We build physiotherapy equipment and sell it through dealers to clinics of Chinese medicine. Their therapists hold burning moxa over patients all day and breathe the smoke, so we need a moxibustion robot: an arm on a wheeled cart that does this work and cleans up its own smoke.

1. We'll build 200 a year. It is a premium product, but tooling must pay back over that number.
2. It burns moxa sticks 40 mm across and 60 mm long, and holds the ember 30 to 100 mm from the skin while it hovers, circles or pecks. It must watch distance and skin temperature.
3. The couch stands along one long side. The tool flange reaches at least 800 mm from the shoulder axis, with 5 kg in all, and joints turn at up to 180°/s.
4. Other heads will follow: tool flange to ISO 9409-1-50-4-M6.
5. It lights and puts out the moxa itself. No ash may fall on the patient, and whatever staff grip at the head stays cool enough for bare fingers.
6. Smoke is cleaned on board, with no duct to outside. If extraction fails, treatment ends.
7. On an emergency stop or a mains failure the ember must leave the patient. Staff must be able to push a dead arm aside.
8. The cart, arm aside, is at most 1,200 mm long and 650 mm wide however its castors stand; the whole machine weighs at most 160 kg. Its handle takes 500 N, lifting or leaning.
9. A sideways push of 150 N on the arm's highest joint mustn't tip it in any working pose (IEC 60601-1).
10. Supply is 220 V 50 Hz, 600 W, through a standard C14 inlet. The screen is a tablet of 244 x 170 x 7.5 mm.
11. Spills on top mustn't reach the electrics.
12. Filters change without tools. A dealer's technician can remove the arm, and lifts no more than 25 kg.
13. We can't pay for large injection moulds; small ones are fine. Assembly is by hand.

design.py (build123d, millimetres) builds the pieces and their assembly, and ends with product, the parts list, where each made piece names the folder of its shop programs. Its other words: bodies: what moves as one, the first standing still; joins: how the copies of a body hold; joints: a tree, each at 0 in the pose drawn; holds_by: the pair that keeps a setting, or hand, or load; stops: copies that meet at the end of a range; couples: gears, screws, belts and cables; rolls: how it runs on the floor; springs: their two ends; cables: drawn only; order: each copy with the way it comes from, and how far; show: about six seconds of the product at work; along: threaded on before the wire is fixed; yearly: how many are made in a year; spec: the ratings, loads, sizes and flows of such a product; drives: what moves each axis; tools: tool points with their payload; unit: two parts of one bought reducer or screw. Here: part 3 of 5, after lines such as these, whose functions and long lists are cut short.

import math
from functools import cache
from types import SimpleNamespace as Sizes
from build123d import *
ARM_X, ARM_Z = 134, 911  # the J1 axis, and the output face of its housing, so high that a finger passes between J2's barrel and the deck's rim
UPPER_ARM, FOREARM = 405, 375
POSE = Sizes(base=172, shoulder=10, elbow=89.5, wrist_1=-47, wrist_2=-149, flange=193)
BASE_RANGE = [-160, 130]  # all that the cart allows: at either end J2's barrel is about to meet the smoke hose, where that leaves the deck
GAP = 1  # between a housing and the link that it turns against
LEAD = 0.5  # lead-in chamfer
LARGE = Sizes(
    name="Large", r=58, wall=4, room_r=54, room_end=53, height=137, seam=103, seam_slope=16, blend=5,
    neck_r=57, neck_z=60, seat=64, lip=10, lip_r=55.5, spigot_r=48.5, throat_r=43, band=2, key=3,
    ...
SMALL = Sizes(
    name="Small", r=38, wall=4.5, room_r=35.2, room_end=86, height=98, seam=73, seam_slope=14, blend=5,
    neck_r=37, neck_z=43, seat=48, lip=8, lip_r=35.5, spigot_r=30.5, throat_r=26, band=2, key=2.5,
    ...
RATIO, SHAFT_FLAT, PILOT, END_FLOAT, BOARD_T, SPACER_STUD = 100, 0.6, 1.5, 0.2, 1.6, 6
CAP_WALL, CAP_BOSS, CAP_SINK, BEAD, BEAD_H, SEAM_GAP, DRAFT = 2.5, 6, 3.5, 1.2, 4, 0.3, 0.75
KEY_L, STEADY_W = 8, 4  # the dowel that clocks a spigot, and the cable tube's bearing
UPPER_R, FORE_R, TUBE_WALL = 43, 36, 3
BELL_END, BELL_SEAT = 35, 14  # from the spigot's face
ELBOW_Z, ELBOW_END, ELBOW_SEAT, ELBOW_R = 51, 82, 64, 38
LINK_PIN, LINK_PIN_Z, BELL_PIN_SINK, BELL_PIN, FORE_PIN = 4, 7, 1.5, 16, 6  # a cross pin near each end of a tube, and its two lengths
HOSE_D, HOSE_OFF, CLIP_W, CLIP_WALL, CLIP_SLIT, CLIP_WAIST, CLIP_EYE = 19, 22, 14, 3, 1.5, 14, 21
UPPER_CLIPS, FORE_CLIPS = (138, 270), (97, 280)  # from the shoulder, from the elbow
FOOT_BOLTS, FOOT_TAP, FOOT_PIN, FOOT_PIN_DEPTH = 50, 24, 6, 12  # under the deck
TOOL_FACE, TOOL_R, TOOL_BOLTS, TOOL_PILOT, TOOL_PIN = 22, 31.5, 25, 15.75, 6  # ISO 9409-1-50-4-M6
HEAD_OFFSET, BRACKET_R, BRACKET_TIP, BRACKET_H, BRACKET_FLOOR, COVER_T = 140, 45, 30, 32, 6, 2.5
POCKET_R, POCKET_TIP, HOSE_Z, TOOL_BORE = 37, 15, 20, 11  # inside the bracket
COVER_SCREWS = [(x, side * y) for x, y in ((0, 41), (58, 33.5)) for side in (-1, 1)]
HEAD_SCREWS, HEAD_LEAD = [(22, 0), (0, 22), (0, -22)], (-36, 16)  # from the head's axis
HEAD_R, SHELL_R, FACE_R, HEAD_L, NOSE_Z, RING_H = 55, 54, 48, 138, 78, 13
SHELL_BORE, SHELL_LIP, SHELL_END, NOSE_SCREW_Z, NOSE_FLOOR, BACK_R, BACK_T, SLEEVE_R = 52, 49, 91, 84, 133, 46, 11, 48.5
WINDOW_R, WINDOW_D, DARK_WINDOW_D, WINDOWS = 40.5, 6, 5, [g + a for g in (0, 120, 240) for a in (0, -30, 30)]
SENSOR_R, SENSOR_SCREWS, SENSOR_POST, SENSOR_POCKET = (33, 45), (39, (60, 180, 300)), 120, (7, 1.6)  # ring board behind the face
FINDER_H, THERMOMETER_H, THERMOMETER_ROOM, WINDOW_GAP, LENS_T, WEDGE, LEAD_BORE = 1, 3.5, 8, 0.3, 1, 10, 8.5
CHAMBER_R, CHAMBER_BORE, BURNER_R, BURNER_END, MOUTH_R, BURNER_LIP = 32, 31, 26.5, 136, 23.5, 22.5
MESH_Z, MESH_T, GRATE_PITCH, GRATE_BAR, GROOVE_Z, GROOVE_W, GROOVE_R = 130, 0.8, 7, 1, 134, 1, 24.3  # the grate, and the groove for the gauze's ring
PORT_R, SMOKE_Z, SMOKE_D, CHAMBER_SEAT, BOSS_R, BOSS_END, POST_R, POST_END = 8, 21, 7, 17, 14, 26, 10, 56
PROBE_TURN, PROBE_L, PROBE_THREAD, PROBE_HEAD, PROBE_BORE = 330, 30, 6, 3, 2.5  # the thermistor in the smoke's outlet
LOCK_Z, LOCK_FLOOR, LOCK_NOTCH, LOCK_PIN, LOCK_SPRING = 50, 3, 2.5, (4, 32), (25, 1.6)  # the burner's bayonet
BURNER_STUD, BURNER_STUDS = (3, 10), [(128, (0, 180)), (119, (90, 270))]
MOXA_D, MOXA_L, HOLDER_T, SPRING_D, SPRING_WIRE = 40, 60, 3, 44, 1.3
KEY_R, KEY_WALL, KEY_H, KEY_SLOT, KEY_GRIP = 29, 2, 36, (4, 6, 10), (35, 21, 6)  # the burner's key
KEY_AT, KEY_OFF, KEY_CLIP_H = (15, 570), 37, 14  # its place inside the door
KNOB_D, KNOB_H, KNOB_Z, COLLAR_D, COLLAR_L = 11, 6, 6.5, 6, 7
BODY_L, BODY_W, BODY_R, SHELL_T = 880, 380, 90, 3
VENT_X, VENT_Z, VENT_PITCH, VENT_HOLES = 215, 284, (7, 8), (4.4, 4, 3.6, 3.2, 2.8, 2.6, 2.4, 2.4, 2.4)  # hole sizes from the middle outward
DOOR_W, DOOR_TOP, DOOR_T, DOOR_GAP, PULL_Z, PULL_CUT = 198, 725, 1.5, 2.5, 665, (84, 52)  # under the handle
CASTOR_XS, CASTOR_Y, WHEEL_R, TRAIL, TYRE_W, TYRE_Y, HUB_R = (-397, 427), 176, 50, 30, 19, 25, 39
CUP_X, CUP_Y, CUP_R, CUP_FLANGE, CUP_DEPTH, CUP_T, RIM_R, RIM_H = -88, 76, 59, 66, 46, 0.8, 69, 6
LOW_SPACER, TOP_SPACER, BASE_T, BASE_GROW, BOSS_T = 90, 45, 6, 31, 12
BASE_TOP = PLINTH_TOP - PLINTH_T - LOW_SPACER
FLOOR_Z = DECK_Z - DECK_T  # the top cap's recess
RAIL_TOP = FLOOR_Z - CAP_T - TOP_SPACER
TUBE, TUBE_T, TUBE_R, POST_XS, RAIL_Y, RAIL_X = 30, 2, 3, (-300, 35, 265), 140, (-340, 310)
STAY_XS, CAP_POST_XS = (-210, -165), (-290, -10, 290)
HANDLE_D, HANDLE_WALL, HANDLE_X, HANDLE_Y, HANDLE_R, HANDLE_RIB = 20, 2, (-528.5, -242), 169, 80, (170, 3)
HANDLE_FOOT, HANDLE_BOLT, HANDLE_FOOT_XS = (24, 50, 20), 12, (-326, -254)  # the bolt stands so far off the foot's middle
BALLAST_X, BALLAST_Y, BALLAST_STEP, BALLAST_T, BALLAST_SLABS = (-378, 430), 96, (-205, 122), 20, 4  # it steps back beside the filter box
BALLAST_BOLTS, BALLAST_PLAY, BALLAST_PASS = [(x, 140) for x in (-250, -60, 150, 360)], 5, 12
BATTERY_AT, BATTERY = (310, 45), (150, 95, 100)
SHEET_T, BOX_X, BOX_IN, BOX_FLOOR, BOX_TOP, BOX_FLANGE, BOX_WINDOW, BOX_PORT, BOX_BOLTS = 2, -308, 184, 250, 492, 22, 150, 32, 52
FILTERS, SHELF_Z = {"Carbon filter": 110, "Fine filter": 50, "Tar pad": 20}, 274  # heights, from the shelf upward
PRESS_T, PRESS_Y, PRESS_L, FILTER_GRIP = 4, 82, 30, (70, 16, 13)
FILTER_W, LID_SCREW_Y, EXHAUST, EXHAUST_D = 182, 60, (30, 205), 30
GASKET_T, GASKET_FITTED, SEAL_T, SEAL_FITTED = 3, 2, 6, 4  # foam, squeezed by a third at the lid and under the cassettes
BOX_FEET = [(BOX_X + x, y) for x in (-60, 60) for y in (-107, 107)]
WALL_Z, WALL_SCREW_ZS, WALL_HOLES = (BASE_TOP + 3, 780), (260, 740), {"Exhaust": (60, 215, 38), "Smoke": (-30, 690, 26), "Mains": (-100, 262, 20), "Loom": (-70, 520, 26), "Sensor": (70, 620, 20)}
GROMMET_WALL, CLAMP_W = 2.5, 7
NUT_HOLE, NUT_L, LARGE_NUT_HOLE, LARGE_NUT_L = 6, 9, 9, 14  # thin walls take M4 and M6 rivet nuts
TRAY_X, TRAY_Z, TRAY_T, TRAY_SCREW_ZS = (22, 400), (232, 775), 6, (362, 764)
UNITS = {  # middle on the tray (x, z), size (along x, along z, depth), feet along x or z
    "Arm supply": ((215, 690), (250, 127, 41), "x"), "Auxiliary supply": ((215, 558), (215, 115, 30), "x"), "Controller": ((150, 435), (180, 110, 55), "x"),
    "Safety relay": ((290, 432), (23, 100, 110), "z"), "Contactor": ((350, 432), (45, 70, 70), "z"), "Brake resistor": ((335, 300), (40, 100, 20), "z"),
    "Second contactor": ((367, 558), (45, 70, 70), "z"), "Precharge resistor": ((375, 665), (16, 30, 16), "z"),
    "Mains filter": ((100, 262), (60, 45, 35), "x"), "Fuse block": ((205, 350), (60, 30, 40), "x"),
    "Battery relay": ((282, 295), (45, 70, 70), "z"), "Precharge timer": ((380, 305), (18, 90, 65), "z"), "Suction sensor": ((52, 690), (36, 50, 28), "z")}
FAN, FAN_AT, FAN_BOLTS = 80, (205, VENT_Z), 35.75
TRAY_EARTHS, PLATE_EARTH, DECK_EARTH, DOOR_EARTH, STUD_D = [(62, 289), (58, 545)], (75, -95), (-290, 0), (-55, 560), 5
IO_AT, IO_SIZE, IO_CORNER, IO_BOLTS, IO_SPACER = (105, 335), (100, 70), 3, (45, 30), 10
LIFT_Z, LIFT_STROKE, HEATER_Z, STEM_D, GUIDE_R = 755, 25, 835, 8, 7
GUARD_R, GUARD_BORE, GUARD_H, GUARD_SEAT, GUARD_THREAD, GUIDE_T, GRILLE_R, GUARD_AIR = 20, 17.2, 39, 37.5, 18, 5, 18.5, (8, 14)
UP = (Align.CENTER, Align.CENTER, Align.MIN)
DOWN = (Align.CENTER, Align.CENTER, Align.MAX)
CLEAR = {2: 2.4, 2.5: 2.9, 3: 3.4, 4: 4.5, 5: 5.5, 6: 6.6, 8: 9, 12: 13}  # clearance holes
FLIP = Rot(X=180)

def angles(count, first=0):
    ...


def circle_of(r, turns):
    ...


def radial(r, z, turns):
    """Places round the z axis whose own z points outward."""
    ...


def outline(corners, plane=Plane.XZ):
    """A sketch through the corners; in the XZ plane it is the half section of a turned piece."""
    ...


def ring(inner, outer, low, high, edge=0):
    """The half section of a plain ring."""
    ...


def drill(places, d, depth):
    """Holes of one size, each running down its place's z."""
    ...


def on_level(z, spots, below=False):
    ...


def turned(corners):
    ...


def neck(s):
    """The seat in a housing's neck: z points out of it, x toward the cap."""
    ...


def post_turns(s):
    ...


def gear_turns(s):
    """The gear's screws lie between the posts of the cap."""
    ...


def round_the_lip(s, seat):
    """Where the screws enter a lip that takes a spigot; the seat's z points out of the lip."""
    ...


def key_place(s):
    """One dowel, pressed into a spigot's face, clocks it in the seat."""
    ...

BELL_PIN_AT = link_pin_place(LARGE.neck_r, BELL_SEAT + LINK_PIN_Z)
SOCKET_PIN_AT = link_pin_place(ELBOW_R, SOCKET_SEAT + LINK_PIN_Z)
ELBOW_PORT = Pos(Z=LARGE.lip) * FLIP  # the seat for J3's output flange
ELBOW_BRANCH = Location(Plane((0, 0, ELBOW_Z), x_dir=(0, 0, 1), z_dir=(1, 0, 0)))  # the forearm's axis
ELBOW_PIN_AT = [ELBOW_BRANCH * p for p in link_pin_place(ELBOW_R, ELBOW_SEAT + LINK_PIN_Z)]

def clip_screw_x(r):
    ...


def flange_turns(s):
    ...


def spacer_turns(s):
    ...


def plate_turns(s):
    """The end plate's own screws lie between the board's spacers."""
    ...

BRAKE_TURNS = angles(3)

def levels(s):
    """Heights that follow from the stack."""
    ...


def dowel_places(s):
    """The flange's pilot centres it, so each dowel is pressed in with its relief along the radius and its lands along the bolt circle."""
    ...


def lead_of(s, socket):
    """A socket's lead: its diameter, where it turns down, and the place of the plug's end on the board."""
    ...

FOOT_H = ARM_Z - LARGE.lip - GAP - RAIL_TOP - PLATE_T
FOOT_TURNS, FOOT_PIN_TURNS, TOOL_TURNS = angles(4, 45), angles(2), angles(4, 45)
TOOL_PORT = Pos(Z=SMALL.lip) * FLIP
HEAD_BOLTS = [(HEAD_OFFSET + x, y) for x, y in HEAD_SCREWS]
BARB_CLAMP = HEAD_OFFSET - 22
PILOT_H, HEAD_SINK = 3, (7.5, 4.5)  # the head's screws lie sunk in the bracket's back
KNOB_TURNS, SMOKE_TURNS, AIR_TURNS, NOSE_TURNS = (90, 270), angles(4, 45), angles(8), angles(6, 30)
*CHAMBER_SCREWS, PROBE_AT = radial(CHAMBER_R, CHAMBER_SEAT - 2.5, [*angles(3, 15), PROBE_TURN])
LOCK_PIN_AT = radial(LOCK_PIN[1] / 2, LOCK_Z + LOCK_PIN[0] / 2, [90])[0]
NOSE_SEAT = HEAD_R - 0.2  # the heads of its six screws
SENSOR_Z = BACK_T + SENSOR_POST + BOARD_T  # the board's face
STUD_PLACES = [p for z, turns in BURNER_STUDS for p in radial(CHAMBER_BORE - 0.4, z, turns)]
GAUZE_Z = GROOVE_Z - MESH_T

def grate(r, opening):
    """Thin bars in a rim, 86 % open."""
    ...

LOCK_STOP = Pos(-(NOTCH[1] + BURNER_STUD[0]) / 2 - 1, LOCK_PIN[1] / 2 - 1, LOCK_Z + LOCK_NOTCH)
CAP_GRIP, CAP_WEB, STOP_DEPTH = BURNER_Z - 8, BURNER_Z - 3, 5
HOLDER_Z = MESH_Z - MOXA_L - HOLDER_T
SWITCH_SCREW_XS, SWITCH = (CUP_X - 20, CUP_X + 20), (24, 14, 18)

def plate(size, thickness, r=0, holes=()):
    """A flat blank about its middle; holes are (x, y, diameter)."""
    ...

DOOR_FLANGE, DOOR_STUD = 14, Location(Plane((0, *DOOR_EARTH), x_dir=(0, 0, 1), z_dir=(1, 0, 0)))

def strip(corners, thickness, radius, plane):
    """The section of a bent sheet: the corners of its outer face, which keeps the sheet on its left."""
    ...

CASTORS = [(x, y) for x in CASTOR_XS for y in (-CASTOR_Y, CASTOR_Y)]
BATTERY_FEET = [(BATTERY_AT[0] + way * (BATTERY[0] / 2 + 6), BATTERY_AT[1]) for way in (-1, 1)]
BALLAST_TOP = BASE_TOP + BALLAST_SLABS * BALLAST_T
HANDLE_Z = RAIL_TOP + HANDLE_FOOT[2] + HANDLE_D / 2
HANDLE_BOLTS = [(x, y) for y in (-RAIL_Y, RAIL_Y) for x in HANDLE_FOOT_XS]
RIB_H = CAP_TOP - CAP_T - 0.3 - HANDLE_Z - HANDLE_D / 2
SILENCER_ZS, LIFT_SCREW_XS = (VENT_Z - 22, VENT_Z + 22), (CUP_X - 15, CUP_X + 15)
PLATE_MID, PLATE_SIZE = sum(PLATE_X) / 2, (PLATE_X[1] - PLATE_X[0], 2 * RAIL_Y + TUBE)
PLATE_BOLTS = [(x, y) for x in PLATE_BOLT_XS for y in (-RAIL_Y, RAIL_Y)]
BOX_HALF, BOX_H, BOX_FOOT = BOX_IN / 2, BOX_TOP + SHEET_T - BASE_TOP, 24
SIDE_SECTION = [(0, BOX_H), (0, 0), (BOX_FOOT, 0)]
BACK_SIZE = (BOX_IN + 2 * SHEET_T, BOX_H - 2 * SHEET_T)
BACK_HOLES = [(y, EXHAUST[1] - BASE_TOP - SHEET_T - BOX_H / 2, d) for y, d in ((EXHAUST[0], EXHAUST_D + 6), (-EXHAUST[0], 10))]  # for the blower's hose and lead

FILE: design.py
def make_box_side():
    """A side of the filter box; its foot points along y."""
    with BuildPart() as piece:
        extrude(strip(SIDE_SECTION, SHEET_T, SHEET_T, Plane.YZ), BOX_HALF, both=True)
        drill(on_level(SHEET_T, [(x - BOX_X, y - BOX_HALF) for x, y in BOX_FEET if y > 0]), CLEAR[5], SHEET_T)
    return piece.part


def make_box_back():
    return plate(BACK_SIZE, SHEET_T, 0, BACK_HOLES)


SHELF_W, SHELF_CORNER = BOX_IN, 1
BOX_NUTS = [(x, y) for x in (-BOX_BOLTS, BOX_BOLTS) for y in (-BOX_BOLTS, BOX_BOLTS)]
LID_SCREW_Z = BOX_FLANGE - 8
LID_NUTS = [Pos(-BOX_HALF, y, LID_SCREW_Z) * Rot(Y=-90) for y in (-LID_SCREW_Y, LID_SCREW_Y)]
END_SECTION = [(-BOX_HALF, BOX_FLANGE), (-BOX_HALF, 0), (SHELF_W / 2, 0)]


def make_filter_shelf():
    with BuildPart() as piece:
        with BuildSketch():
            RectangleRounded(SHELF_W, SHELF_W, SHELF_CORNER)
            RectangleRounded(BOX_WINDOW, BOX_WINDOW, 8, mode=Mode.SUBTRACT)
        extrude(amount=SHEET_T)
    return piece.part


def make_box_end():
    """The bottom of the filter box, with a flange for the lid."""
    with BuildPart() as piece:
        extrude(strip(END_SECTION, SHEET_T, SHEET_T, Plane.XZ), SHELF_W / 2, both=True)
        fillet(piece.edges().filter_by(Axis.Z).group_by(Axis.X)[-1], SHELF_CORNER)
        drill([Pos(Z=SHEET_T)], BOX_PORT, SHEET_T)
        drill(on_level(SHEET_T, BOX_NUTS) + LID_NUTS, NUT_HOLE, SHEET_T)
    return piece.part


PRESS_SCREWS = [(0, -PRESS_Y), (0, PRESS_Y)]


def make_box_top():
    """As the bottom, with the nuts of the two screws that clamp the cassettes."""
    with BuildPart() as piece:
        add(make_box_end())
        drill(on_level(SHEET_T, PRESS_SCREWS), LARGE_NUT_HOLE, SHEET_T)
    return piece.part


def make_filter_clamp():
    """With its screws slack, the stack rises 6 mm, and each cassette lifts off the one below and comes out under its own weight only."""
    with BuildPart() as piece:
        with BuildSketch():
            RectangleRounded(FILTER_W, FILTER_W, 3)
            RectangleRounded(BOX_WINDOW, BOX_WINDOW, 8, mode=Mode.SUBTRACT)
        extrude(amount=PRESS_T)
    return piece.part


LID_MID, LID_R, LID_SIZE = (BOX_FLOOR + BOX_TOP) / 2, 4, (BOX_TOP - BOX_FLOOR + 2 * BOX_FLANGE, BOX_IN + 2 * SHEET_T)
LID_HOLES = [(z * ((BOX_TOP - BOX_FLOOR) / 2 + LID_SCREW_Z), y, CLEAR[4]) for z in (-1, 1) for y in (-LID_SCREW_Y, LID_SCREW_Y)]
LID_SECTION = [(-LID_SIZE[0] / 2, 0), (LID_SIZE[0] / 2 + 22, 0), (LID_SIZE[0] / 2 + 22, 20)]


def make_filter_lid():
    """Its top edge is folded out as a grip. It comes straight out through the door, whose hinges leave 1.7 mm beside it."""
    with BuildPart() as piece:
        extrude(strip(LID_SECTION, SHEET_T, SHEET_T, Plane.XZ), LID_SIZE[1] / 2, both=True)
        fillet(piece.edges().filter_by(Axis.Z).group_by(Axis.X)[0] + piece.edges().filter_by(Axis.X).group_by(Axis.Z)[-1], LID_R)
        drill(on_level(SHEET_T, [hole[:2] for hole in LID_HOLES]), CLEAR[4], SHEET_T)
    return piece.part


def make_lid_gasket():
    return plate(LID_SIZE, GASKET_T, LID_R, LID_HOLES)


SEAL_EDGE, SEAL_WINDOW = ((FILTER_W - 4,) * 2, 3), ((BOX_WINDOW + 4,) * 2, 8)  # size and corner radius


def make_filter_seal():
    """Stuck under each cassette, it shuts the way round it once the stack is clamped."""
    with BuildPart() as piece:
        with BuildSketch():
            RectangleRounded(*SEAL_EDGE[0], SEAL_EDGE[1])
            RectangleRounded(*SEAL_WINDOW[0], SEAL_WINDOW[1], mode=Mode.SUBTRACT)
        extrude(amount=SEAL_T)
    return piece.part


def thumb_screw(d, length):
    """DIN 464"""
    return turned([(0, -length), (d / 2, -length, 0.4), (d / 2, 0), (d, 0), (d, 1.4 * d), (2 * d, 1.4 * d), (2 * d, 2.4 * d, 0.5), (0, 2.4 * d)])


def filter_tray(height):
    """A cassette whose face lies back inside its frame; the deep ones have a finger pocket with a lip toward the door."""
    width, opening, depth = FILTER_GRIP
    with BuildPart() as piece:
        add(plate((FILTER_W, FILTER_W), height, 3))
        with Locations((0, 0, height), (0, 0, 2)):
            Box(BOX_WINDOW, BOX_WINDOW, 2, align=DOWN, mode=Mode.SUBTRACT)
        with GridLocations(30, 30, 5, 5):
            Box(20, 20, height, align=UP, mode=Mode.SUBTRACT)
        if height > 2 * opening:
            pocket = [(0, -opening), (depth, -opening), (depth, 10), (2, 10), (2, 0), (0, 0)]
            extrude(outline([(x - FILTER_W / 2, z + height / 2) for x, z in pocket]), width / 2, both=True, mode=Mode.SUBTRACT)
    return piece.part


UNIT_FLANGE = 3


def box_flange():
    return plate((2 * BOX_BOLTS + 14,) * 2, UNIT_FLANGE, 7, [(x, y, CLEAR[4]) for x, y in BOX_NUTS])


def make_blower():
    """It hangs under the box, so its z points down."""
    outlet = Pos(BOX_HALF - 10, -EXHAUST[0], BOX_FLOOR - SHEET_T - EXHAUST[1]) * Rot(Y=90)
    with BuildPart() as piece:
        add(box_flange())
        revolve(outline([(0, 0), (60, 0), (60, 64, -6), (30, 64), (30, 92, -3), (0, 92)]), Axis.Z)
        with Locations(outlet):
            Cylinder(13, BOX_HALF - 10, align=DOWN)
        drill([outlet], 22, BOX_HALF - 10)
        drill([FLIP], BOX_PORT, 30)
        drill([Pos(Z=57)], 110, 30)
    return piece.part


TRAP_H, TRAP_BARB, SPOUT_L, TAR_HOSE, TAP_L = 110, 25, 30, 10, 10
STANDPIPE_R, STANDPIPE_BORE, STANDPIPE_H, ROOF_R, ROOF_T, ROOF_H = 16, 26, 60, 22, 1, 5
TRAP_PORT, TRAP_PORTS = 12, radial(STANDPIPE_R, 51, angles(4))
SPOUT, TAP = radial(38, 11, [115])[0], radial(40, 68, [45])[0]  # the drain cock, and the nipple for the suction sensor
DRAIN_CLIP, DRAIN_CLIP_OFF = (BOX_X - BOX_HALF + 12, 340), 14  # x and z on the box's side


def make_tar_trap():
    """The smoke strikes the standpipe's roof and leaves by the ports under its eaves; tar and ash settle round the pipe.

    Its cock, reached over the lid, drains through a hose that falls beside the box, and is led out of the door into a cup.
    """
    standpipe = [(0, STANDPIPE_H + ROOF_H), (ROOF_R, STANDPIPE_H + ROOF_T), (ROOF_R, STANDPIPE_H), (STANDPIPE_R, STANDPIPE_H), (STANDPIPE_R, 3)]
    with BuildPart() as piece:
        add(box_flange())
        with Locations(SPOUT):
            Cylinder(6, 18, align=UP)
            Cylinder(4, SPOUT_L, align=UP)
        with Locations(SPOUT * Pos(-11, 0, 11)):
            Box(12, 22, 4)
        with Locations(TAP * Pos(Z=-1)):
            Cylinder(1.5, TAP_L + 1, align=UP)
        revolve(outline([(0, 0), (40, 0), (40, TRAP_H - TRAP_BARB, -8), (7.5, TRAP_H - TRAP_BARB), (7.5, TRAP_H), (0, TRAP_H)]), Axis.Z)
        revolve(outline([*standpipe, (37, 3), (37, TRAP_H - 28, -5), (6, TRAP_H - 28), (6, TRAP_H), (0, TRAP_H)]), Axis.Z, mode=Mode.SUBTRACT)
        drill([FLIP], STANDPIPE_BORE, STANDPIPE_H)
        drill(TRAP_PORTS, TRAP_PORT, STANDPIPE_R / 2)
    return piece.part


def make_drain_clip():
    with BuildPart() as piece:
        with BuildSketch():
            Circle(TAR_HOSE / 2 + 2)
            Rectangle(4, DRAIN_CLIP_OFF, align=(Align.CENTER, Align.MAX))
            with Locations((0, -DRAIN_CLIP_OFF)):
                Rectangle(20, 2, align=(Align.CENTER, Align.MIN))
            Circle(TAR_HOSE / 2, mode=Mode.SUBTRACT)
            Rectangle(TAR_HOSE, TAR_HOSE - 3, align=(Align.MAX, Align.CENTER), mode=Mode.SUBTRACT)
        extrude(amount=8, both=True)
    return piece.part


SILENCER_D, SILENCER_X, SILENCER_SCREWS = 25, VENT_X - 15, [(POST_XS[2] - VENT_X, z - VENT_Z) for z in SILENCER_ZS]


def make_silencer():
    """A lined duct behind the far vent; z points toward the shell."""
    with BuildPart() as piece:
        with Locations((5, 0)):
            Box(120, 70, SILENCER_D, align=UP)
        with Locations((SILENCER_X - VENT_X, 0)):
            Cylinder(13, 15, align=DOWN)
        drill([Pos(SILENCER_X - VENT_X, 0, 5)], 22, 20)
        with Locations((-6, 0, 3)):
            Box(92, 62, SILENCER_D, align=UP, mode=Mode.SUBTRACT)
        drill(on_level(SILENCER_D, SILENCER_SCREWS), CLEAR[4], SILENCER_D)
    return piece.part


WALL_MID, WALL_SIZE = sum(WALL_Z) / 2, (2 * RAIL_Y + TUBE, WALL_Z[1] - WALL_Z[0])
WALL_SCREWS = [(y, z - WALL_MID) for y in (-RAIL_Y, RAIL_Y) for z in WALL_SCREW_ZS]
WALL_CUTS = [(y, z - WALL_MID, d) for y, z, d in WALL_HOLES.values()] + [(*spot, CLEAR[4]) for spot in WALL_SCREWS]
WALL_T = 1


def make_partition():
    with BuildPart() as piece:
        add(plate(WALL_SIZE, WALL_T, 6, WALL_CUTS))
        with BuildSketch(), Locations((BALLAST_Y - 3, BALLAST_TOP + 3 - WALL_MID)):
            RectangleRounded(RAIL_Y, RAIL_Y, 3, align=(Align.MIN, Align.MAX))
        extrude(amount=WALL_T, mode=Mode.SUBTRACT)
    return piece.part


def feet(size, along):
    return [(way * (size[0] / 2 + 6), 0) if along == "x" else (0, way * (size[1] / 2 + 6)) for way in (-1, 1)]


def unit_feet(name):
    return feet(*UNITS[name][1:])


def footed_box(size, along):
    """A bought electrical unit with two feet and a raised top."""
    w, h, depth = size
    with BuildPart() as piece:
        add(plate((w + 24, min(h, 30)) if along == "x" else (min(w, 20), h + 24), 2, 3, [(*spot, CLEAR[4]) for spot in feet(size, along)]))
        Box(w, h, depth - 6, align=UP)
        Box(w - 6, h - 6, depth, align=UP)
    return piece.part


def make_battery():
    """The lever of its isolating breaker is reached through the hatch."""
    with BuildPart() as piece:
        add(footed_box(BATTERY, "x"))
        with Locations((-40, 30, BATTERY[2])):
            Box(30, 18, 4, align=UP)
            Box(6, 10, 14, align=UP)
    return piece.part


def unit(name):
    return footed_box(*UNITS[name][1:])


FAN_HOLES = [(x, y) for x in (-FAN_BOLTS, FAN_BOLTS) for y in (-FAN_BOLTS, FAN_BOLTS)]
IO_HOLES = [(x, y) for x in (-IO_BOLTS[0], IO_BOLTS[0]) for y in (-IO_BOLTS[1], IO_BOLTS[1])]


def make_fan():
    with BuildPart() as piece:
        add(plate((FAN, FAN), 25, 4, [(0, 0, FAN - 4), *[(*spot, CLEAR[4]) for spot in FAN_HOLES]]))
        Cylinder(16, 23, align=UP)
        with PolarLocations(0, 4, 45):
            Box(FAN / 2, 4, 3, align=(Align.MIN, Align.CENTER, Align.MIN))
        with Locations(*[Rot(Z=a) * Pos(25, 0, 14) * Rot(X=35) for a in angles(7)]):
            Box(22, 18, 1)
    return piece.part


def make_earth_lug():
    """A ring terminal whose barrel points along x."""
    with BuildPart() as piece:
        add(turned(ring(2.65, 5, 0, 1)))
        with Locations((4, 0, 0)):
            Box(5, 4, 1, align=(Align.MIN, Align.CENTER, Align.MIN))
        with Locations((8, 0, 0)):
            Box(8, 4, 4, align=(Align.MIN, Align.CENTER, Align.MIN))
    return piece.part


def make_io_board():
    return plate(IO_SIZE, BOARD_T, IO_CORNER, [(*spot, 3.2) for spot in IO_HOLES])


TRAY_MID, TRAY_SIZE = (sum(TRAY_X) / 2, sum(TRAY_Z) / 2), (TRAY_X[1] - TRAY_X[0], TRAY_Z[1] - TRAY_Z[0])


def on_tray(at, spots=((0, 0),)):
    """Spots about a point of the cart (x, z), in the tray's own coordinates, whose y points down."""
    return [(at[0] - TRAY_MID[0] + x, TRAY_MID[1] - at[1] + y) for x, y in spots]


UNIT_SCREWS = [spot for name, (at, *_) in UNITS.items() for spot in on_tray(at, unit_feet(name))]
TRAY_SCREWS = [on_tray((x, z))[0] for x in POST_XS[1:] for z in TRAY_SCREW_ZS]
TRAY_TAPS = [*[(*spot, 4) for spot in UNIT_SCREWS + on_tray(FAN_AT, FAN_HOLES)], *[(*spot, 3) for spot in on_tray(IO_AT, IO_HOLES)], *[(*on_tray(at)[0], 5) for at in TRAY_EARTHS]]
TRAY_HOLES = [(*on_tray(FAN_AT)[0], FAN - 4), *[(*spot, CLEAR[4]) for spot in TRAY_SCREWS]]


def make_electrical_tray():
    return plate(TRAY_SIZE, TRAY_T, 6, TRAY_TAPS + TRAY_HOLES)


LIFT_REACH, LIFT_RISE, LIFT_W, LIFT_BOLTS = RAIL_Y - TUBE / 2 - CUP_Y, RAIL_TOP - TUBE / 2 - LIFT_Z, 56, [(-19, 0), (19, 0)]
LIFT_SECTION, LIFT_HOLE = [(-LIFT_REACH, LIFT_RISE + 9), (-LIFT_REACH, 0), (16, 0)], 12


def make_lift_bracket():
    """It hangs from the rail under the ignition cup; the origin is on the lift's axis."""
    with BuildPart() as piece:
        extrude(strip(LIFT_SECTION, SHEET_T, SHEET_T, Plane.YZ), LIFT_W / 2, both=True)
        drill([Pos(Z=SHEET_T)], LIFT_HOLE, SHEET_T)
        drill(on_level(SHEET_T, LIFT_BOLTS), NUT_HOLE, SHEET_T)
        drill([Pos(x - CUP_X, SHEET_T - LIFT_REACH, LIFT_RISE) * Rot(X=-90) for x in LIFT_SCREW_XS], CLEAR[4], SHEET_T)
    return piece.part


def make_lift_case():
    with BuildPart() as piece:
        add(Pos(Z=-UNIT_FLANGE) * plate((50, 20), UNIT_FLANGE, 4, [(*spot, CLEAR[4]) for spot in LIFT_BOLTS]))
        Box(24, 20, 95, align=DOWN)
        drill([Pos()], 10.1, 8)
        drill([Pos(Z=-8)], 14.1, LIFT_STROKE + 6)
    return piece.part


LIFT_TIP = 10


def make_lift_rod():
    low = -8 - LIFT_STROKE - 6
    return turned([(0, low), (7, low), (7, low + 6), (5, low + 6), (5, LIFT_TIP), (2.5, LIFT_TIP), (2.5, LIFT_TIP + 7), (0, LIFT_TIP + 7)])


def make_igniter():
    """A ceramic glow plate on a stem; z = 0 is the plate's underside."""
    low = LIFT_Z + LIFT_TIP - HEATER_Z
    return turned([(0, low + 9), (2.5, low + 9), (2.5, low), (STEM_D / 2, low), (STEM_D / 2, 0), (15, 0), (15, 6, 1), (0, 6)])


GUARD_THREAD_L, GUARD_HOLES = GUIDE_T + 3, radial(GUARD_R, GUARD_AIR[1], angles(6))


def guard_outline():
    """z = 0 is the cup's floor."""
    return [(GUARD_THREAD, 0), (GUARD_R, 0), (GUARD_R, GUARD_SEAT - 2), (BURNER_R, GUARD_SEAT - 2, 0.3), (BURNER_R, GUARD_SEAT, 0.3), (GUARD_R, GUARD_SEAT), (GUARD_R, GUARD_H, 0.3),
            (GRILLE_R, GUARD_H), (GRILLE_R, GUARD_H - MESH_T), (GUARD_BORE, GUARD_H - MESH_T), (GUARD_BORE, GUARD_THREAD_L), (GUARD_THREAD, GUARD_THREAD_L)]


def make_igniter_guard():
    """A chimney that shuts the glow plate in, screwed on the guide (M36 x 1.5).

    The arm sets the burner's rim down on its flange, so all the burner's air comes past the plate. A burner whose bayonet hasn't caught lands 2.5 mm late, and isn't lit.
    At full lift the plate, at 700 C, is 6.3 mm from the stick and gives it 18 kW/m2 through grille, gauze and grate, where 10 light it.
    """
    with BuildPart() as piece:
        revolve(outline(guard_outline()), Axis.Z)
        drill(GUARD_HOLES, GUARD_AIR[0], GUARD_R - GUARD_BORE + 1)
    return piece.part


def make_igniter_grille():
    return grate(GRILLE_R - 0.2, GUARD_BORE - 0.4)


def guide_outline():
    """z = 0 is the cup's floor."""
    bore = STEM_D / 2 + 0.05
    return [(bore, -15, LEAD), (GUIDE_R, -15, LEAD), (GUIDE_R, 0), (GUARD_THREAD, 0), (GUARD_THREAD, GUIDE_T, 1), (bore, GUIDE_T, LEAD)]


def make_igniter_guide():
    return turned(guide_outline())


# ---------------------------------------------------------------- The arm's frames


def turned_by(s, angle):
    """From a housing to the seat of the link that its output turns."""
    return Rot(Z=angle) * Pos(Z=-s.lip - GAP)


J1 = Pos(ARM_X, 0, ARM_Z) * Rot(Z=POSE.base)
FOOT = Pos(ARM_X, 0, ARM_Z - LARGE.lip - GAP)
J2 = J1 * neck(LARGE) * Pos(Z=LARGE.lip + GAP) * Rot(Z=POSE.shoulder)
UPPER = J2 * neck(LARGE) * Pos(Z=-LARGE.seat)  # z runs from the shoulder to the elbow
J3 = UPPER * Pos(Z=UPPER_ARM - LARGE.seat) * FLIP * neck(LARGE).inverse()
ELBOW = J3 * turned_by(LARGE, POSE.elbow) * ELBOW_PORT.inverse()
FORE = ELBOW * ELBOW_BRANCH  # z runs from the elbow to the wrist
J4 = FORE * Pos(Z=FOREARM - SMALL.seat) * FLIP * neck(SMALL).inverse()
J5 = J4 * turned_by(SMALL, POSE.wrist_1) * neck(SMALL).inverse()
J6 = J5 * turned_by(SMALL, POSE.wrist_2) * neck(SMALL).inverse()
TOOL = J6 * turned_by(SMALL, POSE.flange) * TOOL_PORT.inverse()
BRACKET = TOOL * Pos(Z=TOOL_FACE)
BURNER = BRACKET * Pos(HEAD_OFFSET, 0, BRACKET_H + COVER_T)

# Each axis: its housing and the link that carries it, the seat and link on its output side, and its range from the pose drawn.
AXES = [
    Sizes(name="base", s=LARGE, at=J1, link="shoulder", seat=FOOT, other="cart", range=BASE_RANGE),
    Sizes(name="shoulder", s=LARGE, at=J2, link="upper arm", seat=J1 * neck(LARGE), other="shoulder", range=[-90 - POSE.shoulder, 90 - POSE.shoulder]),
    Sizes(name="elbow", s=LARGE, at=J3, link="upper arm", seat=ELBOW * ELBOW_PORT, other="forearm", range=[20 - POSE.elbow, 340 - POSE.elbow]),
    Sizes(name="wrist 1", s=SMALL, at=J4, link="forearm", seat=J5 * neck(SMALL), other="wrist", range=[-100 - POSE.wrist_1, 100 - POSE.wrist_1]),
    Sizes(name="wrist 2", s=SMALL, at=J5, link="wrist", seat=J6 * neck(SMALL), other="hand", range=[-180, 180]),
    Sizes(name="flange", s=SMALL, at=J6, link="hand", seat=TOOL * TOOL_PORT, other="head", range=[-360, 360]),
]
LINKS = ["cart", "shoulder", "upper arm", "forearm", "wrist", "hand", "head"]

# ---------------------------------------------------------------- Where each copy sits, what holds it, and the way it goes in
# Every screw in metal that has no lock nut or toothed washer goes in with medium thread-locker.

PLACES, BODIES, JOINS, WHERE = {}, {link: [] for link in LINKS}, [], {}
ABOVE, BELOW = (0, 0, 1), (0, 0, -1)
CART = Rot(Z=-90)


def spot(place, point=(0, 0, 0)):
    return [round(v, 4) for v in (place * Pos(*point)).position]


def way(place, direction=ABOVE):
    return [round(v, 6) for v in ((place * Pos(*direction)).position - place.position).normalized()]


def world(point):
    """From the cart's own axes, whose x runs toward the arm's end, to the product's, in which that end faces -y."""
    return spot(CART, point)


def place(piece, body, *places):
    """Adds copies of a piece to a body, and gives their names."""
    names = [f"{piece}-{len(PLACES.get(piece, [])) + k + 1}" for k in range(len(places))]
    PLACES.setdefault(piece, []).extend(places)
    BODIES.setdefault(body, []).extend(names)
    WHERE.update(zip(names, places))
    return names


def join(these, those, how):
    JOINS.extend([a, b, how] for a in these for b in those)
    return these


def first(names):
    return [{"put": names}]


def put(names, direction, travel, frame=Pos()):
    return [{"put": names, "from": way(CART * frame, direction), "travel": travel}]


def along(names, *moves):
    """A way in of several straight moves, listed from the place outward."""
    return [{"put": names, "path": [world(move) for move in moves]}]


def drive_in(names, travel):
    """Screws and nuts come along their own axes; those that point the same way share a step."""
    steps = {}
    for name in names:
        steps.setdefault(tuple(round(v, 4) + 0.0 for v in way(WHERE[name])), []).append(name)
    return [step for batch in steps.values() for step in put(batch, ABOVE, travel, WHERE[batch[0]])]


def screws(piece, body, frame, places, travel):
    return drive_in(place(piece, body, *[frame * p for p in places]), travel)


def group(name, steps, direction=None, travel=0, frame=Pos()):
    return [{"group": name, "steps": steps}, *(put(["@" + name], direction, travel, frame) if direction else first(["@" + name]))]


def rivet_nuts(hosts, places, piece="Rivet nut"):
    """Each is set with a pulling tool, which "crimp" stands for"""
    nuts = place(piece, "cart", *places)
    for nut, host in zip(nuts, hosts):
        join([nut], [host], "crimp")
    return drive_in(nuts, 20)


def pressed_pins(piece, body, host, places, length):
    """Each place is a pin's outer end, with its z pointing out of the hole."""
    return drive_in(join(place(piece, body, *[p * Pos(Z=-length) for p in places]), host, "press"), length + 5)


def earth(body, frame, stud=None, sheet=0, host=()):
    """A toothed washer and a lug on the frame's z = 0, under a screw, or under a nut on a stud that is pressed through the sheet."""
    steps = put(join(place(stud, body, frame * Pos(Z=-sheet)), host, "press"), BELOW, 15, frame) if stud else []
    steps += put(place("Earth lock washer", body, frame), ABOVE, 20, frame) + put(place("Earth lug", body, frame * Pos(Z=1)), ABOVE, 20, frame)
    return steps + screws("Earth nut" if stud else "Earth screw", body, frame, [Pos(Z=2)], 20)


def band(s, colour, body, seat):
    """It is stretched over the limb, which "opened" stands for"""
    return [{"put": place(f"{s.name} {colour} band", body, seat), "in_place": "opened"}]


def neck_screws(s, body, seat):
    return drive_in(place(f"{s.name} neck screw", body, *round_the_lip(s, seat)), 20)


def key_dowel(s, body, host, seat):
    return pressed_pins(f"{s.name} key dowel", body, host, [seat * key_place(s) * FLIP * Pos(Z=KEY_L / 2)], KEY_L)

def joint_steps(axis):
    """Builds a joint: the motor and gear as a cartridge, which enters the housing from its output end."""
    s, at, z, link, spinner = axis.s, axis.at, levels(axis.s), axis.link, axis.name + " rotor"
    out = axis.seat * Pos(Z=s.lip + GAP)

    def part(name, body=link, frame=at):
        return place(f"{s.name} {name}", body, frame)

    def bearing(height, seat):
        inner, outer = part("bearing inner", spinner, at * Pos(Z=height)), part("bearing outer", link, at * Pos(Z=height))
        return join(inner, shaft, "press") + join(outer, seat, "press")

    def fix(name, height, r, turns, travel, body=link, frame=at, below=False):
        return screws(f"{s.name} {name}", body, frame, on_level(height, circle_of(r, turns), below), travel)

    casing, plate_, shaft, flange = part("motor casing"), part("end plate"), part("motor shaft", spinner), part("output flange", axis.other, out)
    axis.stator, axis.rotor = join(part("stator"), casing, "glue"), join(part("rotor", spinner), shaft, "glue")
    gear, axis.output, axis.wave = part("gear case"), part("gear output", axis.other, out), join(part("wave generator", spinner), shaft, "glue")
    tube, motor_ring_ = join(part("cable tube", axis.other, out), flange, "glue"), join(part("motor encoder ring", spinner), shaft, "glue")
    dowels = join(place(f"{s.name} dowel", axis.other, *[out * p for p in dowel_places(s)]), flange, "press")
    cartridge = (first(casing) + put(bearing(z.front, casing), ABOVE, 50, at) + put(axis.stator, ABOVE, 40, at)
                 + group(axis.name + " shaft", first(shaft) + put(axis.rotor, ABOVE, 70, at), ABOVE, 80, at)
                 + put(bearing(s.casing_end, plate_), ABOVE, 40, at) + put(plate_, ABOVE, 40, at)
                 + fix("end plate screw", s.plate_end, s.board_bolts, plate_turns(s), 30) + fix("board spacer", s.plate_end, s.board_bolts, spacer_turns(s), 40)
                 + put(join(part("shaft seal"), gear, "press"), BELOW, 30, at) + put(gear + axis.output + axis.wave, BELOW, 40, at)
                 + put(part("brake case") + join(part("brake hub", spinner), shaft, "glue"), ABOVE, 40, at)
                 + fix("brake screw", s.brake_end - s.small_screw, s.brake_bolts, BRAKE_TURNS, 40)
                 + put(motor_ring_, ABOVE, 20, at))
    tube_bearing = (join(part("tube bearing inner", axis.other, out * Pos(Z=z.steady)), tube, "press")
                    + join(part("tube bearing outer", spinner, at * Pos(Z=z.steady)), motor_ring_, "glue"))
    board = part("drive board", link, at * Pos(Z=s.board_z))
    plugs = [join(place(name, link, at * Pos(Z=s.board_z + BOARD_T) * lead_of(s, socket).at), board, "solder")[0] for socket, (name, *_) in s.sockets.items()]
    return (first(part("housing")) + group(axis.name + " cartridge", cartridge, BELOW, s.height, at)
            + fix("gear screw", s.gear_z, s.gear_bolts, gear_turns(s), 60, below=True)
            + group(axis.name + " output", first(flange) + put(dowels, ABOVE, 15, at) + key_dowel(s, axis.other, flange, axis.seat) + put(tube, ABOVE, 20, at), BELOW, s.height, at)
            + fix("flange screw", s.flange_seat, s.out_bolts, flange_turns(s), 30, axis.other, out, True)
            + put(tube_bearing, ABOVE, 30, at) + put(join(part("output encoder ring", axis.other, out), tube, "glue"), ABOVE, 30, at)
            + fix("cap post", s.ledge_z, s.post_r, post_turns(s), 100)
            + group(axis.name + " board", first(board) + put(plugs, ABOVE, 10, at), ABOVE, 40, at)
            + fix("board screw", s.board_z + BOARD_T, s.board_bolts, spacer_turns(s), 40)
            + put(part("cap"), ABOVE, 60, at)
            + screws("Cap screw", link, at, on_level(s.height - CAP_SINK, circle_of(s.post_r, post_turns(s))), 20))


def clip_steps(piece, body, tube, frames, r):
    clips = join(place(piece, body, *frames), tube, "clamp")
    steps = [step for clip in clips[::-1] for step in put([clip], BELOW, 330, frames[0])]
    return steps + drive_in(place("Clip screw", body, *[f * Pos(clip_screw_x(r), CLIP_WAIST / 2 - 1) * Rot(X=-90) for f in frames]), 20)


UPPER_HOSE, FORE_HOSE = UPPER * Rot(Z=-90), FORE * Rot(Z=90)  # x points to the hose


def arm_steps():
    joints = [joint_steps(axis) for axis in AXES]
    bell_seats, socket_seat = [j * neck(LARGE) for j in (J2, J3)], J4 * neck(SMALL)
    tube = place("Upper arm tube", "upper arm", bell_seats[0] * Pos(Z=BELL_SEAT))
    bells = join(place("Upper arm bell", "upper arm", *bell_seats), tube, "glue")
    upper = (first(tube) + clip_steps("Upper arm clip", "upper arm", tube, [UPPER_HOSE * Pos(Z=z) for z in UPPER_CLIPS], UPPER_R)
             + put(bells[:1], BELOW, 40, UPPER) + put(bells[1:], ABOVE, 40, UPPER))
    for bell, seat in zip(bells, bell_seats):
        upper += pressed_pins("Bell pin", "upper arm", [bell], [seat * BELL_PIN_AT[0] * Pos(Z=-BELL_PIN_SINK)], BELL_PIN) + key_dowel(LARGE, "upper arm", [bell], seat)
    tube = place("Forearm tube", "forearm", FORE * Pos(Z=ELBOW_SEAT))
    elbow, socket = join(place("Elbow", "forearm", ELBOW), tube, "glue"), join(place("Wrist socket", "forearm", socket_seat), tube, "glue")
    fore = (first(tube) + clip_steps("Forearm clip", "forearm", tube, [FORE_HOSE * Pos(Z=z) for z in FORE_CLIPS], FORE_R)
            + put(elbow, BELOW, 40, FORE) + pressed_pins("Forearm pin", "forearm", elbow, [ELBOW * ELBOW_PIN_AT[0]], FORE_PIN)
            + put(socket, ABOVE, 40, FORE) + pressed_pins("Forearm pin", "forearm", socket, [socket_seat * SOCKET_PIN_AT[0]], FORE_PIN)
            + key_dowel(SMALL, "forearm", socket, socket_seat))
    tool = place("Tool flange", "head", TOOL)
    tool_steps = first(tool) + put(join(place("Tool pin", "head", TOOL * Pos(TOOL_BOLTS, 0, TOOL_FACE - 8)), tool, "press"), ABOVE, 20, TOOL)
    # What goes on next, the seat that it meets, the side of the seat that it comes from, and the band over the screws
    chain = [("foot", first(fixed("Arm foot", FOOT)), LARGE, FOOT, BELOW, "cart", "teal"),
             ("J2", joints[1], LARGE, AXES[1].seat, ABOVE, "shoulder", "teal"), ("upper arm", upper, LARGE, bell_seats[0], ABOVE, "upper arm", "white"),
             ("J3", joints[2], LARGE, bell_seats[1], BELOW, "upper arm", "white"), ("forearm", fore, LARGE, AXES[2].seat, BELOW, "forearm", "teal"),
             ("J4", joints[3], SMALL, socket_seat, BELOW, "forearm", "white"), ("J5", joints[4], SMALL, AXES[3].seat, BELOW, "wrist", "teal"),
             ("J6", joints[5], SMALL, AXES[4].seat, BELOW, "hand", "teal"), ("tool flange", tool_steps, SMALL, AXES[5].seat, BELOW, "head", "teal")]
    steps = group("J1", joints[0])
    for name, built, s, seat, side, body, colour in chain:
        steps += group(name, built, side, 40, seat) + neck_screws(s, body, seat) + band(s, colour, body, seat)
    return steps


SENSOR = BURNER * Pos(Z=SENSOR_Z) * FLIP
HEAD_PLUG = Pos(*HEAD_LEAD, SENSOR_Z - BOARD_T) * Rot(Z=math.degrees(math.atan2(*HEAD_LEAD[::-1]))) * FLIP
PROBE_PLUG = Rot(Z=PROBE_TURN) * Pos(sum(SENSOR_R) / 2, 0, SENSOR_Z - BOARD_T) * FLIP


def on_head(name, frame=Pos()):
    return place(name, "head", BURNER * frame)


def burner_steps():
    """The burner is a shut cartridge, whose spring and holder stay on its cap. The grate is tacked in, and a snap ring holds the gauze."""
    tube, cap_ = on_head("Burner"), on_head("Burner cap")
    feed = (first(cap_) + pressed_pins("Burner stud", "head", cap_, [BURNER * LOCK_STOP * Pos(Z=BURNER_STUD[1] - STOP_DEPTH)], BURNER_STUD[1])
            + put(on_head("Feed spring", Pos(Z=LOCK_Z)), ABOVE, 15, BURNER) + put(place("Moxa holder", "moxa", BURNER * Pos(Z=HOLDER_Z)), ABOVE, 15, BURNER))
    screens = (put(join(on_head("Ash mesh", Pos(Z=MESH_Z)), tube, "weld"), BELOW, 110, BURNER) + put(on_head("Ember gauze", Pos(Z=GAUZE_Z)), ABOVE, 15, BURNER)
               + put(join(on_head("Gauze ring", Pos(Z=GROOVE_Z)), tube, "snap"), ABOVE, 15, BURNER))
    return (first(tube) + screens + pressed_pins("Burner stud", "head", tube, [BURNER * p for p in STUD_PLACES], BURNER_STUD[1])
            + put(place("Moxa stick", "moxa", BURNER * Pos(Z=MESH_Z - MOXA_L)), BELOW, 100, BURNER) + group("burner cap", feed, BELOW, 50, BURNER))


def head_steps():
    """All that is wired stands on the head back, and is plugged before the hood goes on. Rear ring, lenses and bush are set in silicone, the knobs' studs in epoxy.

    The moxa smoulders with some 65 W; 2.5 l of air a second, drawn through the burner and round it, keep the chamber near 60 C.
    """
    back, nose, shell, board = on_head("Head back"), on_head("Head nose"), on_head("Head shell"), place("Sensor board", "head", SENSOR)
    dark, *green = circle_of(WINDOW_R, WINDOWS)
    lenses = on_head("Sensor window", Pos(*dark, SENSOR_Z + THERMOMETER_H + WINDOW_GAP)) + place("Lamp lens", "head", *[BURNER * p for p in on_level(SENSOR_Z + FINDER_H + WINDOW_GAP, green)])
    base = (first(back) + put(on_head("Lock spring", Pos(Z=BOSS_END)), ABOVE, 30, BURNER) + pressed_pins("Lock pin", "head", back, [BURNER * LOCK_PIN_AT], LOCK_PIN[1])
            + put(on_head("Smoke chamber"), ABOVE, 45, BURNER) + screws("Head button screw", "head", BURNER, CHAMBER_SCREWS, 20) + screws("Smoke probe", "head", BURNER, [PROBE_AT], 45)
            + screws("Sensor spacer", "head", BURNER, on_level(BACK_T, circle_of(*SENSOR_SCREWS)), 140)
            + group("sensor board", first(board) + put(join(on_head("Skin thermometer", Pos(*dark, SENSOR_Z)), board, "solder"), ABOVE, 10, BURNER)
                    + put(join(on_head("Head plug", HEAD_PLUG) + on_head("Probe plug", PROBE_PLUG), board, "solder"), BELOW, 10, BURNER), ABOVE, 20, BURNER)
            + screws("Head button screw", "head", BURNER, on_level(SENSOR_Z, circle_of(*SENSOR_SCREWS)), 20)
            + put(join(on_head("Lead bush", Pos(*HEAD_LEAD)), back, "glue"), BELOW, 30, BURNER) + put(on_head("Smoke elbow"), BELOW, 20, BURNER)
            + put(place("Smoke hose clamp", "head", BRACKET * Pos(BARB_CLAMP, 0, HOSE_Z) * Rot(Y=-90)), (-1, 0, 0), 25, BRACKET))
    hood = (first(nose) + put(join(lenses, nose, "glue"), ABOVE, 10, BURNER) + put(shell, BELOW, 30, BURNER)
            + screws("Nose screw", "head", BURNER, radial(NOSE_SEAT, NOSE_SCREW_Z, NOSE_TURNS), 12) + put(join(on_head("Rear ring"), shell, "glue"), BELOW, 30, BURNER))
    steps = (put(place("Head bracket", "head", BRACKET), ABOVE, 30, BRACKET)
             + screws("Bracket screw", "head", BRACKET, on_level(BRACKET_FLOOR, circle_of(TOOL_BOLTS, TOOL_TURNS)), 50)
             + put(place("Bracket cover", "head", BRACKET * Pos(Z=BRACKET_H)), ABOVE, 20, BRACKET)
             + screws("Cover screw", "head", BRACKET, on_level(BRACKET_H + COVER_T, COVER_SCREWS), 15)
             + group("head back", base, ABOVE, 40, BURNER) + screws("Head screw", "head", BRACKET, on_level(HEAD_SINK[1], HEAD_BOLTS, below=True), 55)
             + group("hood", hood, ABOVE, 150, BURNER))
    for k, seat in enumerate(radial(SLEEVE_R + COLLAR_L, KNOB_Z, KNOB_TURNS), 1):
        knob, stud = on_head("Head knob", seat), on_head("Knob stud", seat * Pos(Z=KNOB_H - 2))
        collar = join(on_head("Knob collar", seat * Pos(Z=-COLLAR_L)), knob, "glue")
        steps += group(f"knob {k}", first(knob) + put(join(stud, knob, "glue"), BELOW, 10, BURNER * seat) + put(collar, BELOW, 25, BURNER * seat), ABOVE, 25, BURNER * seat)
    built, way_in = group("burner", burner_steps(), ABOVE, HEAD_L, BURNER)  # while it is turned, it is held in by the notch's depth
    return steps + [built, {**way_in, "turn": {"at": spot(CART * BURNER), "axis": way(CART * BURNER), "angle": 90}}]


def fixed(piece, *places):
    return place(piece, "cart", *places)


def frame_steps():
    """The frame is MIG welded in a jig, and coated as one."""
    level = RAIL_TOP - TUBE / 2
    base = fixed("Base plate", Pos(Z=BASE_TOP - BASE_T))
    posts = join(fixed("Post", *[Pos(x, y, BASE_TOP) for y in (-RAIL_Y, RAIL_Y) for x in POST_XS]), base, "weld")
    rails = fixed("Long rail", *[Location(Plane((RAIL_X[0], y, level), x_dir=ABOVE, z_dir=(1, 0, 0))) for y in (-RAIL_Y, RAIL_Y)])
    join(posts[:3], rails[:1], "weld"), join(posts[3:], rails[1:], "weld")
    crosses = join(fixed("Cross rail", *[Pos(x, RAIL_Y - TUBE / 2, level) * Rot(X=90) for x in POST_XS]), rails, "weld")
    steps = first(base) + put(posts, ABOVE, 40) + put(rails, ABOVE, 40) + put(crosses, ABOVE, 50)
    tops = [(x, y) for y in (-RAIL_Y, RAIL_Y) for x in STAY_XS + CAP_POST_XS] + [(x, RAIL_Y) for x in SWITCH_SCREW_XS]
    steps += (rivet_nuts([rails[y > 0] for _, y in tops], on_level(RAIL_TOP, tops))
              + rivet_nuts([rails[y > 0] for _, y in HANDLE_BOLTS], on_level(RAIL_TOP, HANDLE_BOLTS), "Large rivet nut")
              + rivet_nuts([posts[1 + 3 * (y > 0)] for y, _ in WALL_SCREWS], [WALL * p for p in on_level(WALL_T, WALL_SCREWS, below=True)])
              + rivet_nuts([post for post in posts[1:3] for _ in TRAY_SCREW_ZS], [TRAY * p for p in on_level(0, TRAY_SCREWS)])
              + rivet_nuts(posts[5:] * 2, [SILENCER * p for p in on_level(0, SILENCER_SCREWS)]) + rivet_nuts(rails[:1] * 2, lift_seats(0)))
    for k, (x, y) in enumerate(CASTORS, 1):
        axle = Pos(x + TRAIL, y, WHEEL_R) * Rot(X=90)
        steps += put(fixed("Castor stem", Pos(x, y)) + place("Castor fork", f"castor {k}", Pos(x, y)) + place("Castor wheels", f"wheels {k}", axle)
                     + place("Castor tyre", f"wheels {k}", axle * Pos(Z=-TYRE_Y), axle * Pos(Z=TYRE_Y)), BELOW, 40)
    slabs = fixed("Ballast", *[Pos(Z=BASE_TOP + k * BALLAST_T) for k in range(BALLAST_SLABS)])
    return (steps + screws("Castor nut", "cart", Pos(), on_level(BASE_TOP, CASTORS), 30)
            + [step for slab_ in slabs for step in along([slab_], (0, 0, 25), (0, 130, 0))]
            + screws("Ballast screw", "cart", Pos(), on_level(BALLAST_TOP, BALLAST_BOLTS), 100)
            + put(fixed("Battery", Pos(*BATTERY_AT, BASE_TOP)), (1, 0, 0), 260) + screws("Unit screw", "cart", Pos(), on_level(BASE_TOP + 2, BATTERY_FEET), 20))


BLOWER, TRAP = Pos(BOX_X, 0, BOX_FLOOR - SHEET_T) * FLIP, Pos(BOX_X, 0, BOX_TOP + SHEET_T)
HOSE_PARK = Pos(DRAIN_CLIP[0], BOX_HALF + SHEET_T + DRAIN_CLIP_OFF, DRAIN_CLIP[1])


def smoke_box_steps():
    """Sides, bottom, shelf and top are TIG welded to the back, from the bottom up."""
    back = fixed("Box back", Location(Plane((BOX_X + BOX_HALF, 0, BASE_TOP + SHEET_T + BOX_H / 2), x_dir=(0, 1, 0), z_dir=(1, 0, 0))))
    sides = join(fixed("Box side", *[Pos(BOX_X, 0, BASE_TOP) * Rot(Z=turn) * Pos(Y=BOX_HALF) for turn in (0, 180)]), back, "weld")
    box = back + sides
    ends = join(fixed("Box end", Pos(BOX_X, 0, BOX_FLOOR) * FLIP) + fixed("Box top", Pos(BOX_X, 0, BOX_TOP)), box, "weld")
    shelf = join(fixed("Filter shelf", Pos(BOX_X, 0, SHELF_Z - SHEET_T)), box, "weld")
    steps = first(back) + put(sides, (-1, 0, 0), 20) + [step for sheet in ends[:1] + shelf + ends[1:] for step in put([sheet], (-1, 0, 0), 200)]
    steps += rivet_nuts(ends[1:] * 2, [TRAP * p for p in on_level(0, PRESS_SCREWS)], "Large rivet nut")
    for end, piece, frame in zip(ends, ("Blower", "Tar trap"), (BLOWER, TRAP)):
        steps += rivet_nuts([end] * 6, [WHERE[end] * p for p in on_level(SHEET_T, BOX_NUTS) + LID_NUTS])
        steps += put(fixed(piece, frame), ABOVE, 140, frame) + screws("Frame screw", "cart", frame, on_level(UNIT_FLANGE, BOX_NUTS), 140)
    steps += put(fixed("Smoke hose clamp", TRAP * Pos(Z=TRAP_H - TRAP_BARB + CLAMP_W / 2)), ABOVE, 40)
    steps += put(fixed("Exhaust hose clamp", Pos(BOX_X + BOX_HALF - 19, *EXHAUST) * Rot(Y=90)), (1, 0, 0), 50)
    steps += put(fixed("Blower grommet", WHERE[back[0]] * Pos(*BACK_HOLES[1][:2])), (1, 0, 0), 10)
    steps += put(join(fixed("Drain clip", HOSE_PARK), sides[:1], "glue"), (0, 1, 0), 10)
    return group("smoke box", steps, (-1, 0, 0), 300) + screws("Box screw", "cart", Pos(), on_level(BASE_TOP + SHEET_T, BOX_FEET), 20)


def filter_steps():
    frame = Pos(BOX_X - BOX_HALF, 0, LID_MID) * Rot(Y=-90)
    lid = fixed("Filter lid", frame * Pos(Z=GASKET_FITTED))
    steps, z, below = [], SHELF_Z, ["Filter shelf-1"]
    for name, height in FILTERS.items():
        cassette = fixed(name, Pos(BOX_X, 0, z + SEAL_FITTED))
        seal = join(fixed("Filter seal", Pos(BOX_X, 0, z + SEAL_FITTED - SEAL_T)), cassette, "glue")
        join(seal, below, "rests")
        steps += [{"group": name, "steps": first(cassette) + put(seal, BELOW, 10)}] + along(["@" + name], (0, 0, SEAL_T - SEAL_FITTED + 1), (-220, 0, 0))
        z, below = z + SEAL_FITTED + height, cassette
    steps += put(fixed("Filter clamp", Pos(BOX_X, 0, z)), (-1, 0, 0), 220)
    steps += along(fixed("Clamp screw", *[Pos(BOX_X) * p for p in on_level(z + PRESS_T + PRESS_L, PRESS_SCREWS)]), (0, 0, 50), (-220, 0, 0))
    steps += group("filter lid", first(lid) + put(join(fixed("Lid gasket", frame * Pos(Z=GASKET_FITTED - GASKET_T)), lid, "glue"), BELOW, 10, frame), ABOVE, 40, frame)
    return steps + screws("Thumb screw", "cart", frame, on_level(GASKET_FITTED + SHEET_T, [h[:2] for h in LID_HOLES]), 20)


TRAY = Pos(TRAY_MID[0], TUBE / 2 - RAIL_Y, TRAY_MID[1]) * Rot(X=-90)
WALL = Location(Plane((POST_XS[1] - TUBE / 2 - WALL_T, 0, WALL_MID), x_dir=(0, 1, 0), z_dir=(1, 0, 0)))
SILENCER = Pos(VENT_X, RAIL_Y + TUBE / 2, VENT_Z) * Rot(X=-90)
LIFT = Pos(CUP_X, -CUP_Y, LIFT_Z)
PLATE_LUG, DECK_LUG, DOOR_LUG = Pos(*PLATE_EARTH, RAIL_TOP) * FLIP, Pos(*DECK_EARTH, FLOOR_Z) * FLIP, Pos(DOOR_T - BODY_L / 2) * DOOR_STUD


def lift_seats(off):
    return [LIFT * Pos(x - CUP_X, off - LIFT_REACH, LIFT_RISE) * Rot(X=-90) for x in LIFT_SCREW_XS]


def mounted(at, z=TRAY_T):
    return TRAY * Pos(*on_tray(at)[0], z)


def electrics_steps():
    tray = (first(fixed("Electrical tray", TRAY))
            + put([fixed(name, mounted(at))[0] for name, (at, *_) in UNITS.items()] + fixed("Fan", mounted(FAN_AT)), ABOVE, 30, TRAY)
            + screws("Unit screw", "cart", TRAY, on_level(TRAY_T + 2, UNIT_SCREWS), 20)
            + screws("Long screw", "cart", mounted(FAN_AT), on_level(25, FAN_HOLES), 40)
            + screws("Tray spacer", "cart", mounted(IO_AT), on_level(0, IO_HOLES), 20)
            + put(fixed("IO board", mounted(IO_AT, TRAY_T + IO_SPACER)), ABOVE, 30, TRAY)
            + screws("Large board screw", "cart", mounted(IO_AT), on_level(IO_SPACER + BOARD_T, IO_HOLES), 20)
            + [step for at in TRAY_EARTHS for step in earth("cart", mounted(at))])
    bracket = fixed("Lift bracket", LIFT)
    lift = (first(bracket) + rivet_nuts(bracket * 2, [LIFT * p for p in on_level(0, LIFT_BOLTS, below=True)]) + put(fixed("Lift case", LIFT) + place("Lift rod", "igniter", LIFT), BELOW, 40)
            + screws("Frame screw", "cart", LIFT, on_level(-UNIT_FLANGE, LIFT_BOLTS, below=True), 20))
    wall = first(fixed("Partition", WALL)) + put([fixed(name + " grommet", WALL * Pos(y, z - WALL_MID))[0] for name, (y, z, _) in WALL_HOLES.items()], ABOVE, 10, WALL)
    return ([{"group": "partition", "steps": wall}] + along(["@partition"], (-6, 0, 0), (0, -340, 0)) + screws("Frame screw", "cart", WALL, on_level(0, WALL_SCREWS, below=True), 20)
            + [{"group": "tray", "steps": tray}] + along(["@tray"], (0, 6, 0), (420, 0, 0))
            + along(fixed("Tray screw", *[TRAY * p for p in on_level(TRAY_T, TRAY_SCREWS)]), (0, 140, 0), (450, 0, 0))
            + [{"group": "lift", "steps": lift}] + along(["@lift"], (0, 40, 0), (0, 0, 200))
            + along(fixed("Frame screw", *lift_seats(SHEET_T)), (0, 20, 0), (0, 0, 60)))


def arm_plate_steps():
    plate_ = fixed("Arm plate", Pos(PLATE_MID, 0, RAIL_TOP))
    pins = join(fixed("Foot pin", *[FOOT * p for p in on_level(-FOOT_H - 10, circle_of(FOOT_BOLTS, FOOT_PIN_TURNS))]), plate_, "press")
    return (group("arm plate", first(plate_) + earth("cart", PLATE_LUG) + put(pins, ABOVE, 20), ABOVE, 30)
            + [step for x, y in PLATE_BOLTS for step in along(fixed("Plate screw", Pos(x, y, RAIL_TOP - TUBE_T) * FLIP), (0, 0, -48), (0, y / 2, 0))])

def handle_steps():
    bar = fixed("Handle bar", Pos(Z=HANDLE_Z))
    blocks = join(fixed("Handle foot", *[Pos(x, y, RAIL_TOP) * Rot(Z=180 * (y < 0)) * Pos(Y=HANDLE_BOLT) for x, y in HANDLE_BOLTS]), bar, "weld")
    rib = join(fixed("Handle rib", Location(Plane((HANDLE_X[0] - HANDLE_RIB[1] / 2, 0, HANDLE_Z + (HANDLE_D + RIB_H) / 2), x_dir=(0, 1, 0), z_dir=(1, 0, 0)))), bar, "weld")
    return (group("handle", first(bar) + put(blocks, BELOW, 20) + put(rib, ABOVE, 20), ABOVE, 40)
            + screws("Handle screw", "cart", Pos(), on_level(RAIL_TOP + HANDLE_FOOT[2], HANDLE_BOLTS), 50))


def inside_shell(x, y, z):
    return Pos(x, math.copysign(BODY_W / 2 - SHELL_T, y), z) * Rot(Z=180 * (y > 0))


def key_steps(door):
    top = Pos(DOOR_T + KEY_OFF - BODY_L / 2, *KEY_AT)
    clip = join(place("Key clip", "door", top), door, "glue")
    key = join(place("Burner key", "door", top * Pos(Z=KEY_GRIP[1] - KEY_GRIP[2] - KEY_H)), clip, "clamp")
    return put(clip, (1, 0, 0), 20) + group("burner key", first(key) + put(join(place("Key grip", "door", top), key, "glue"), ABOVE, 25), ABOVE, 25)
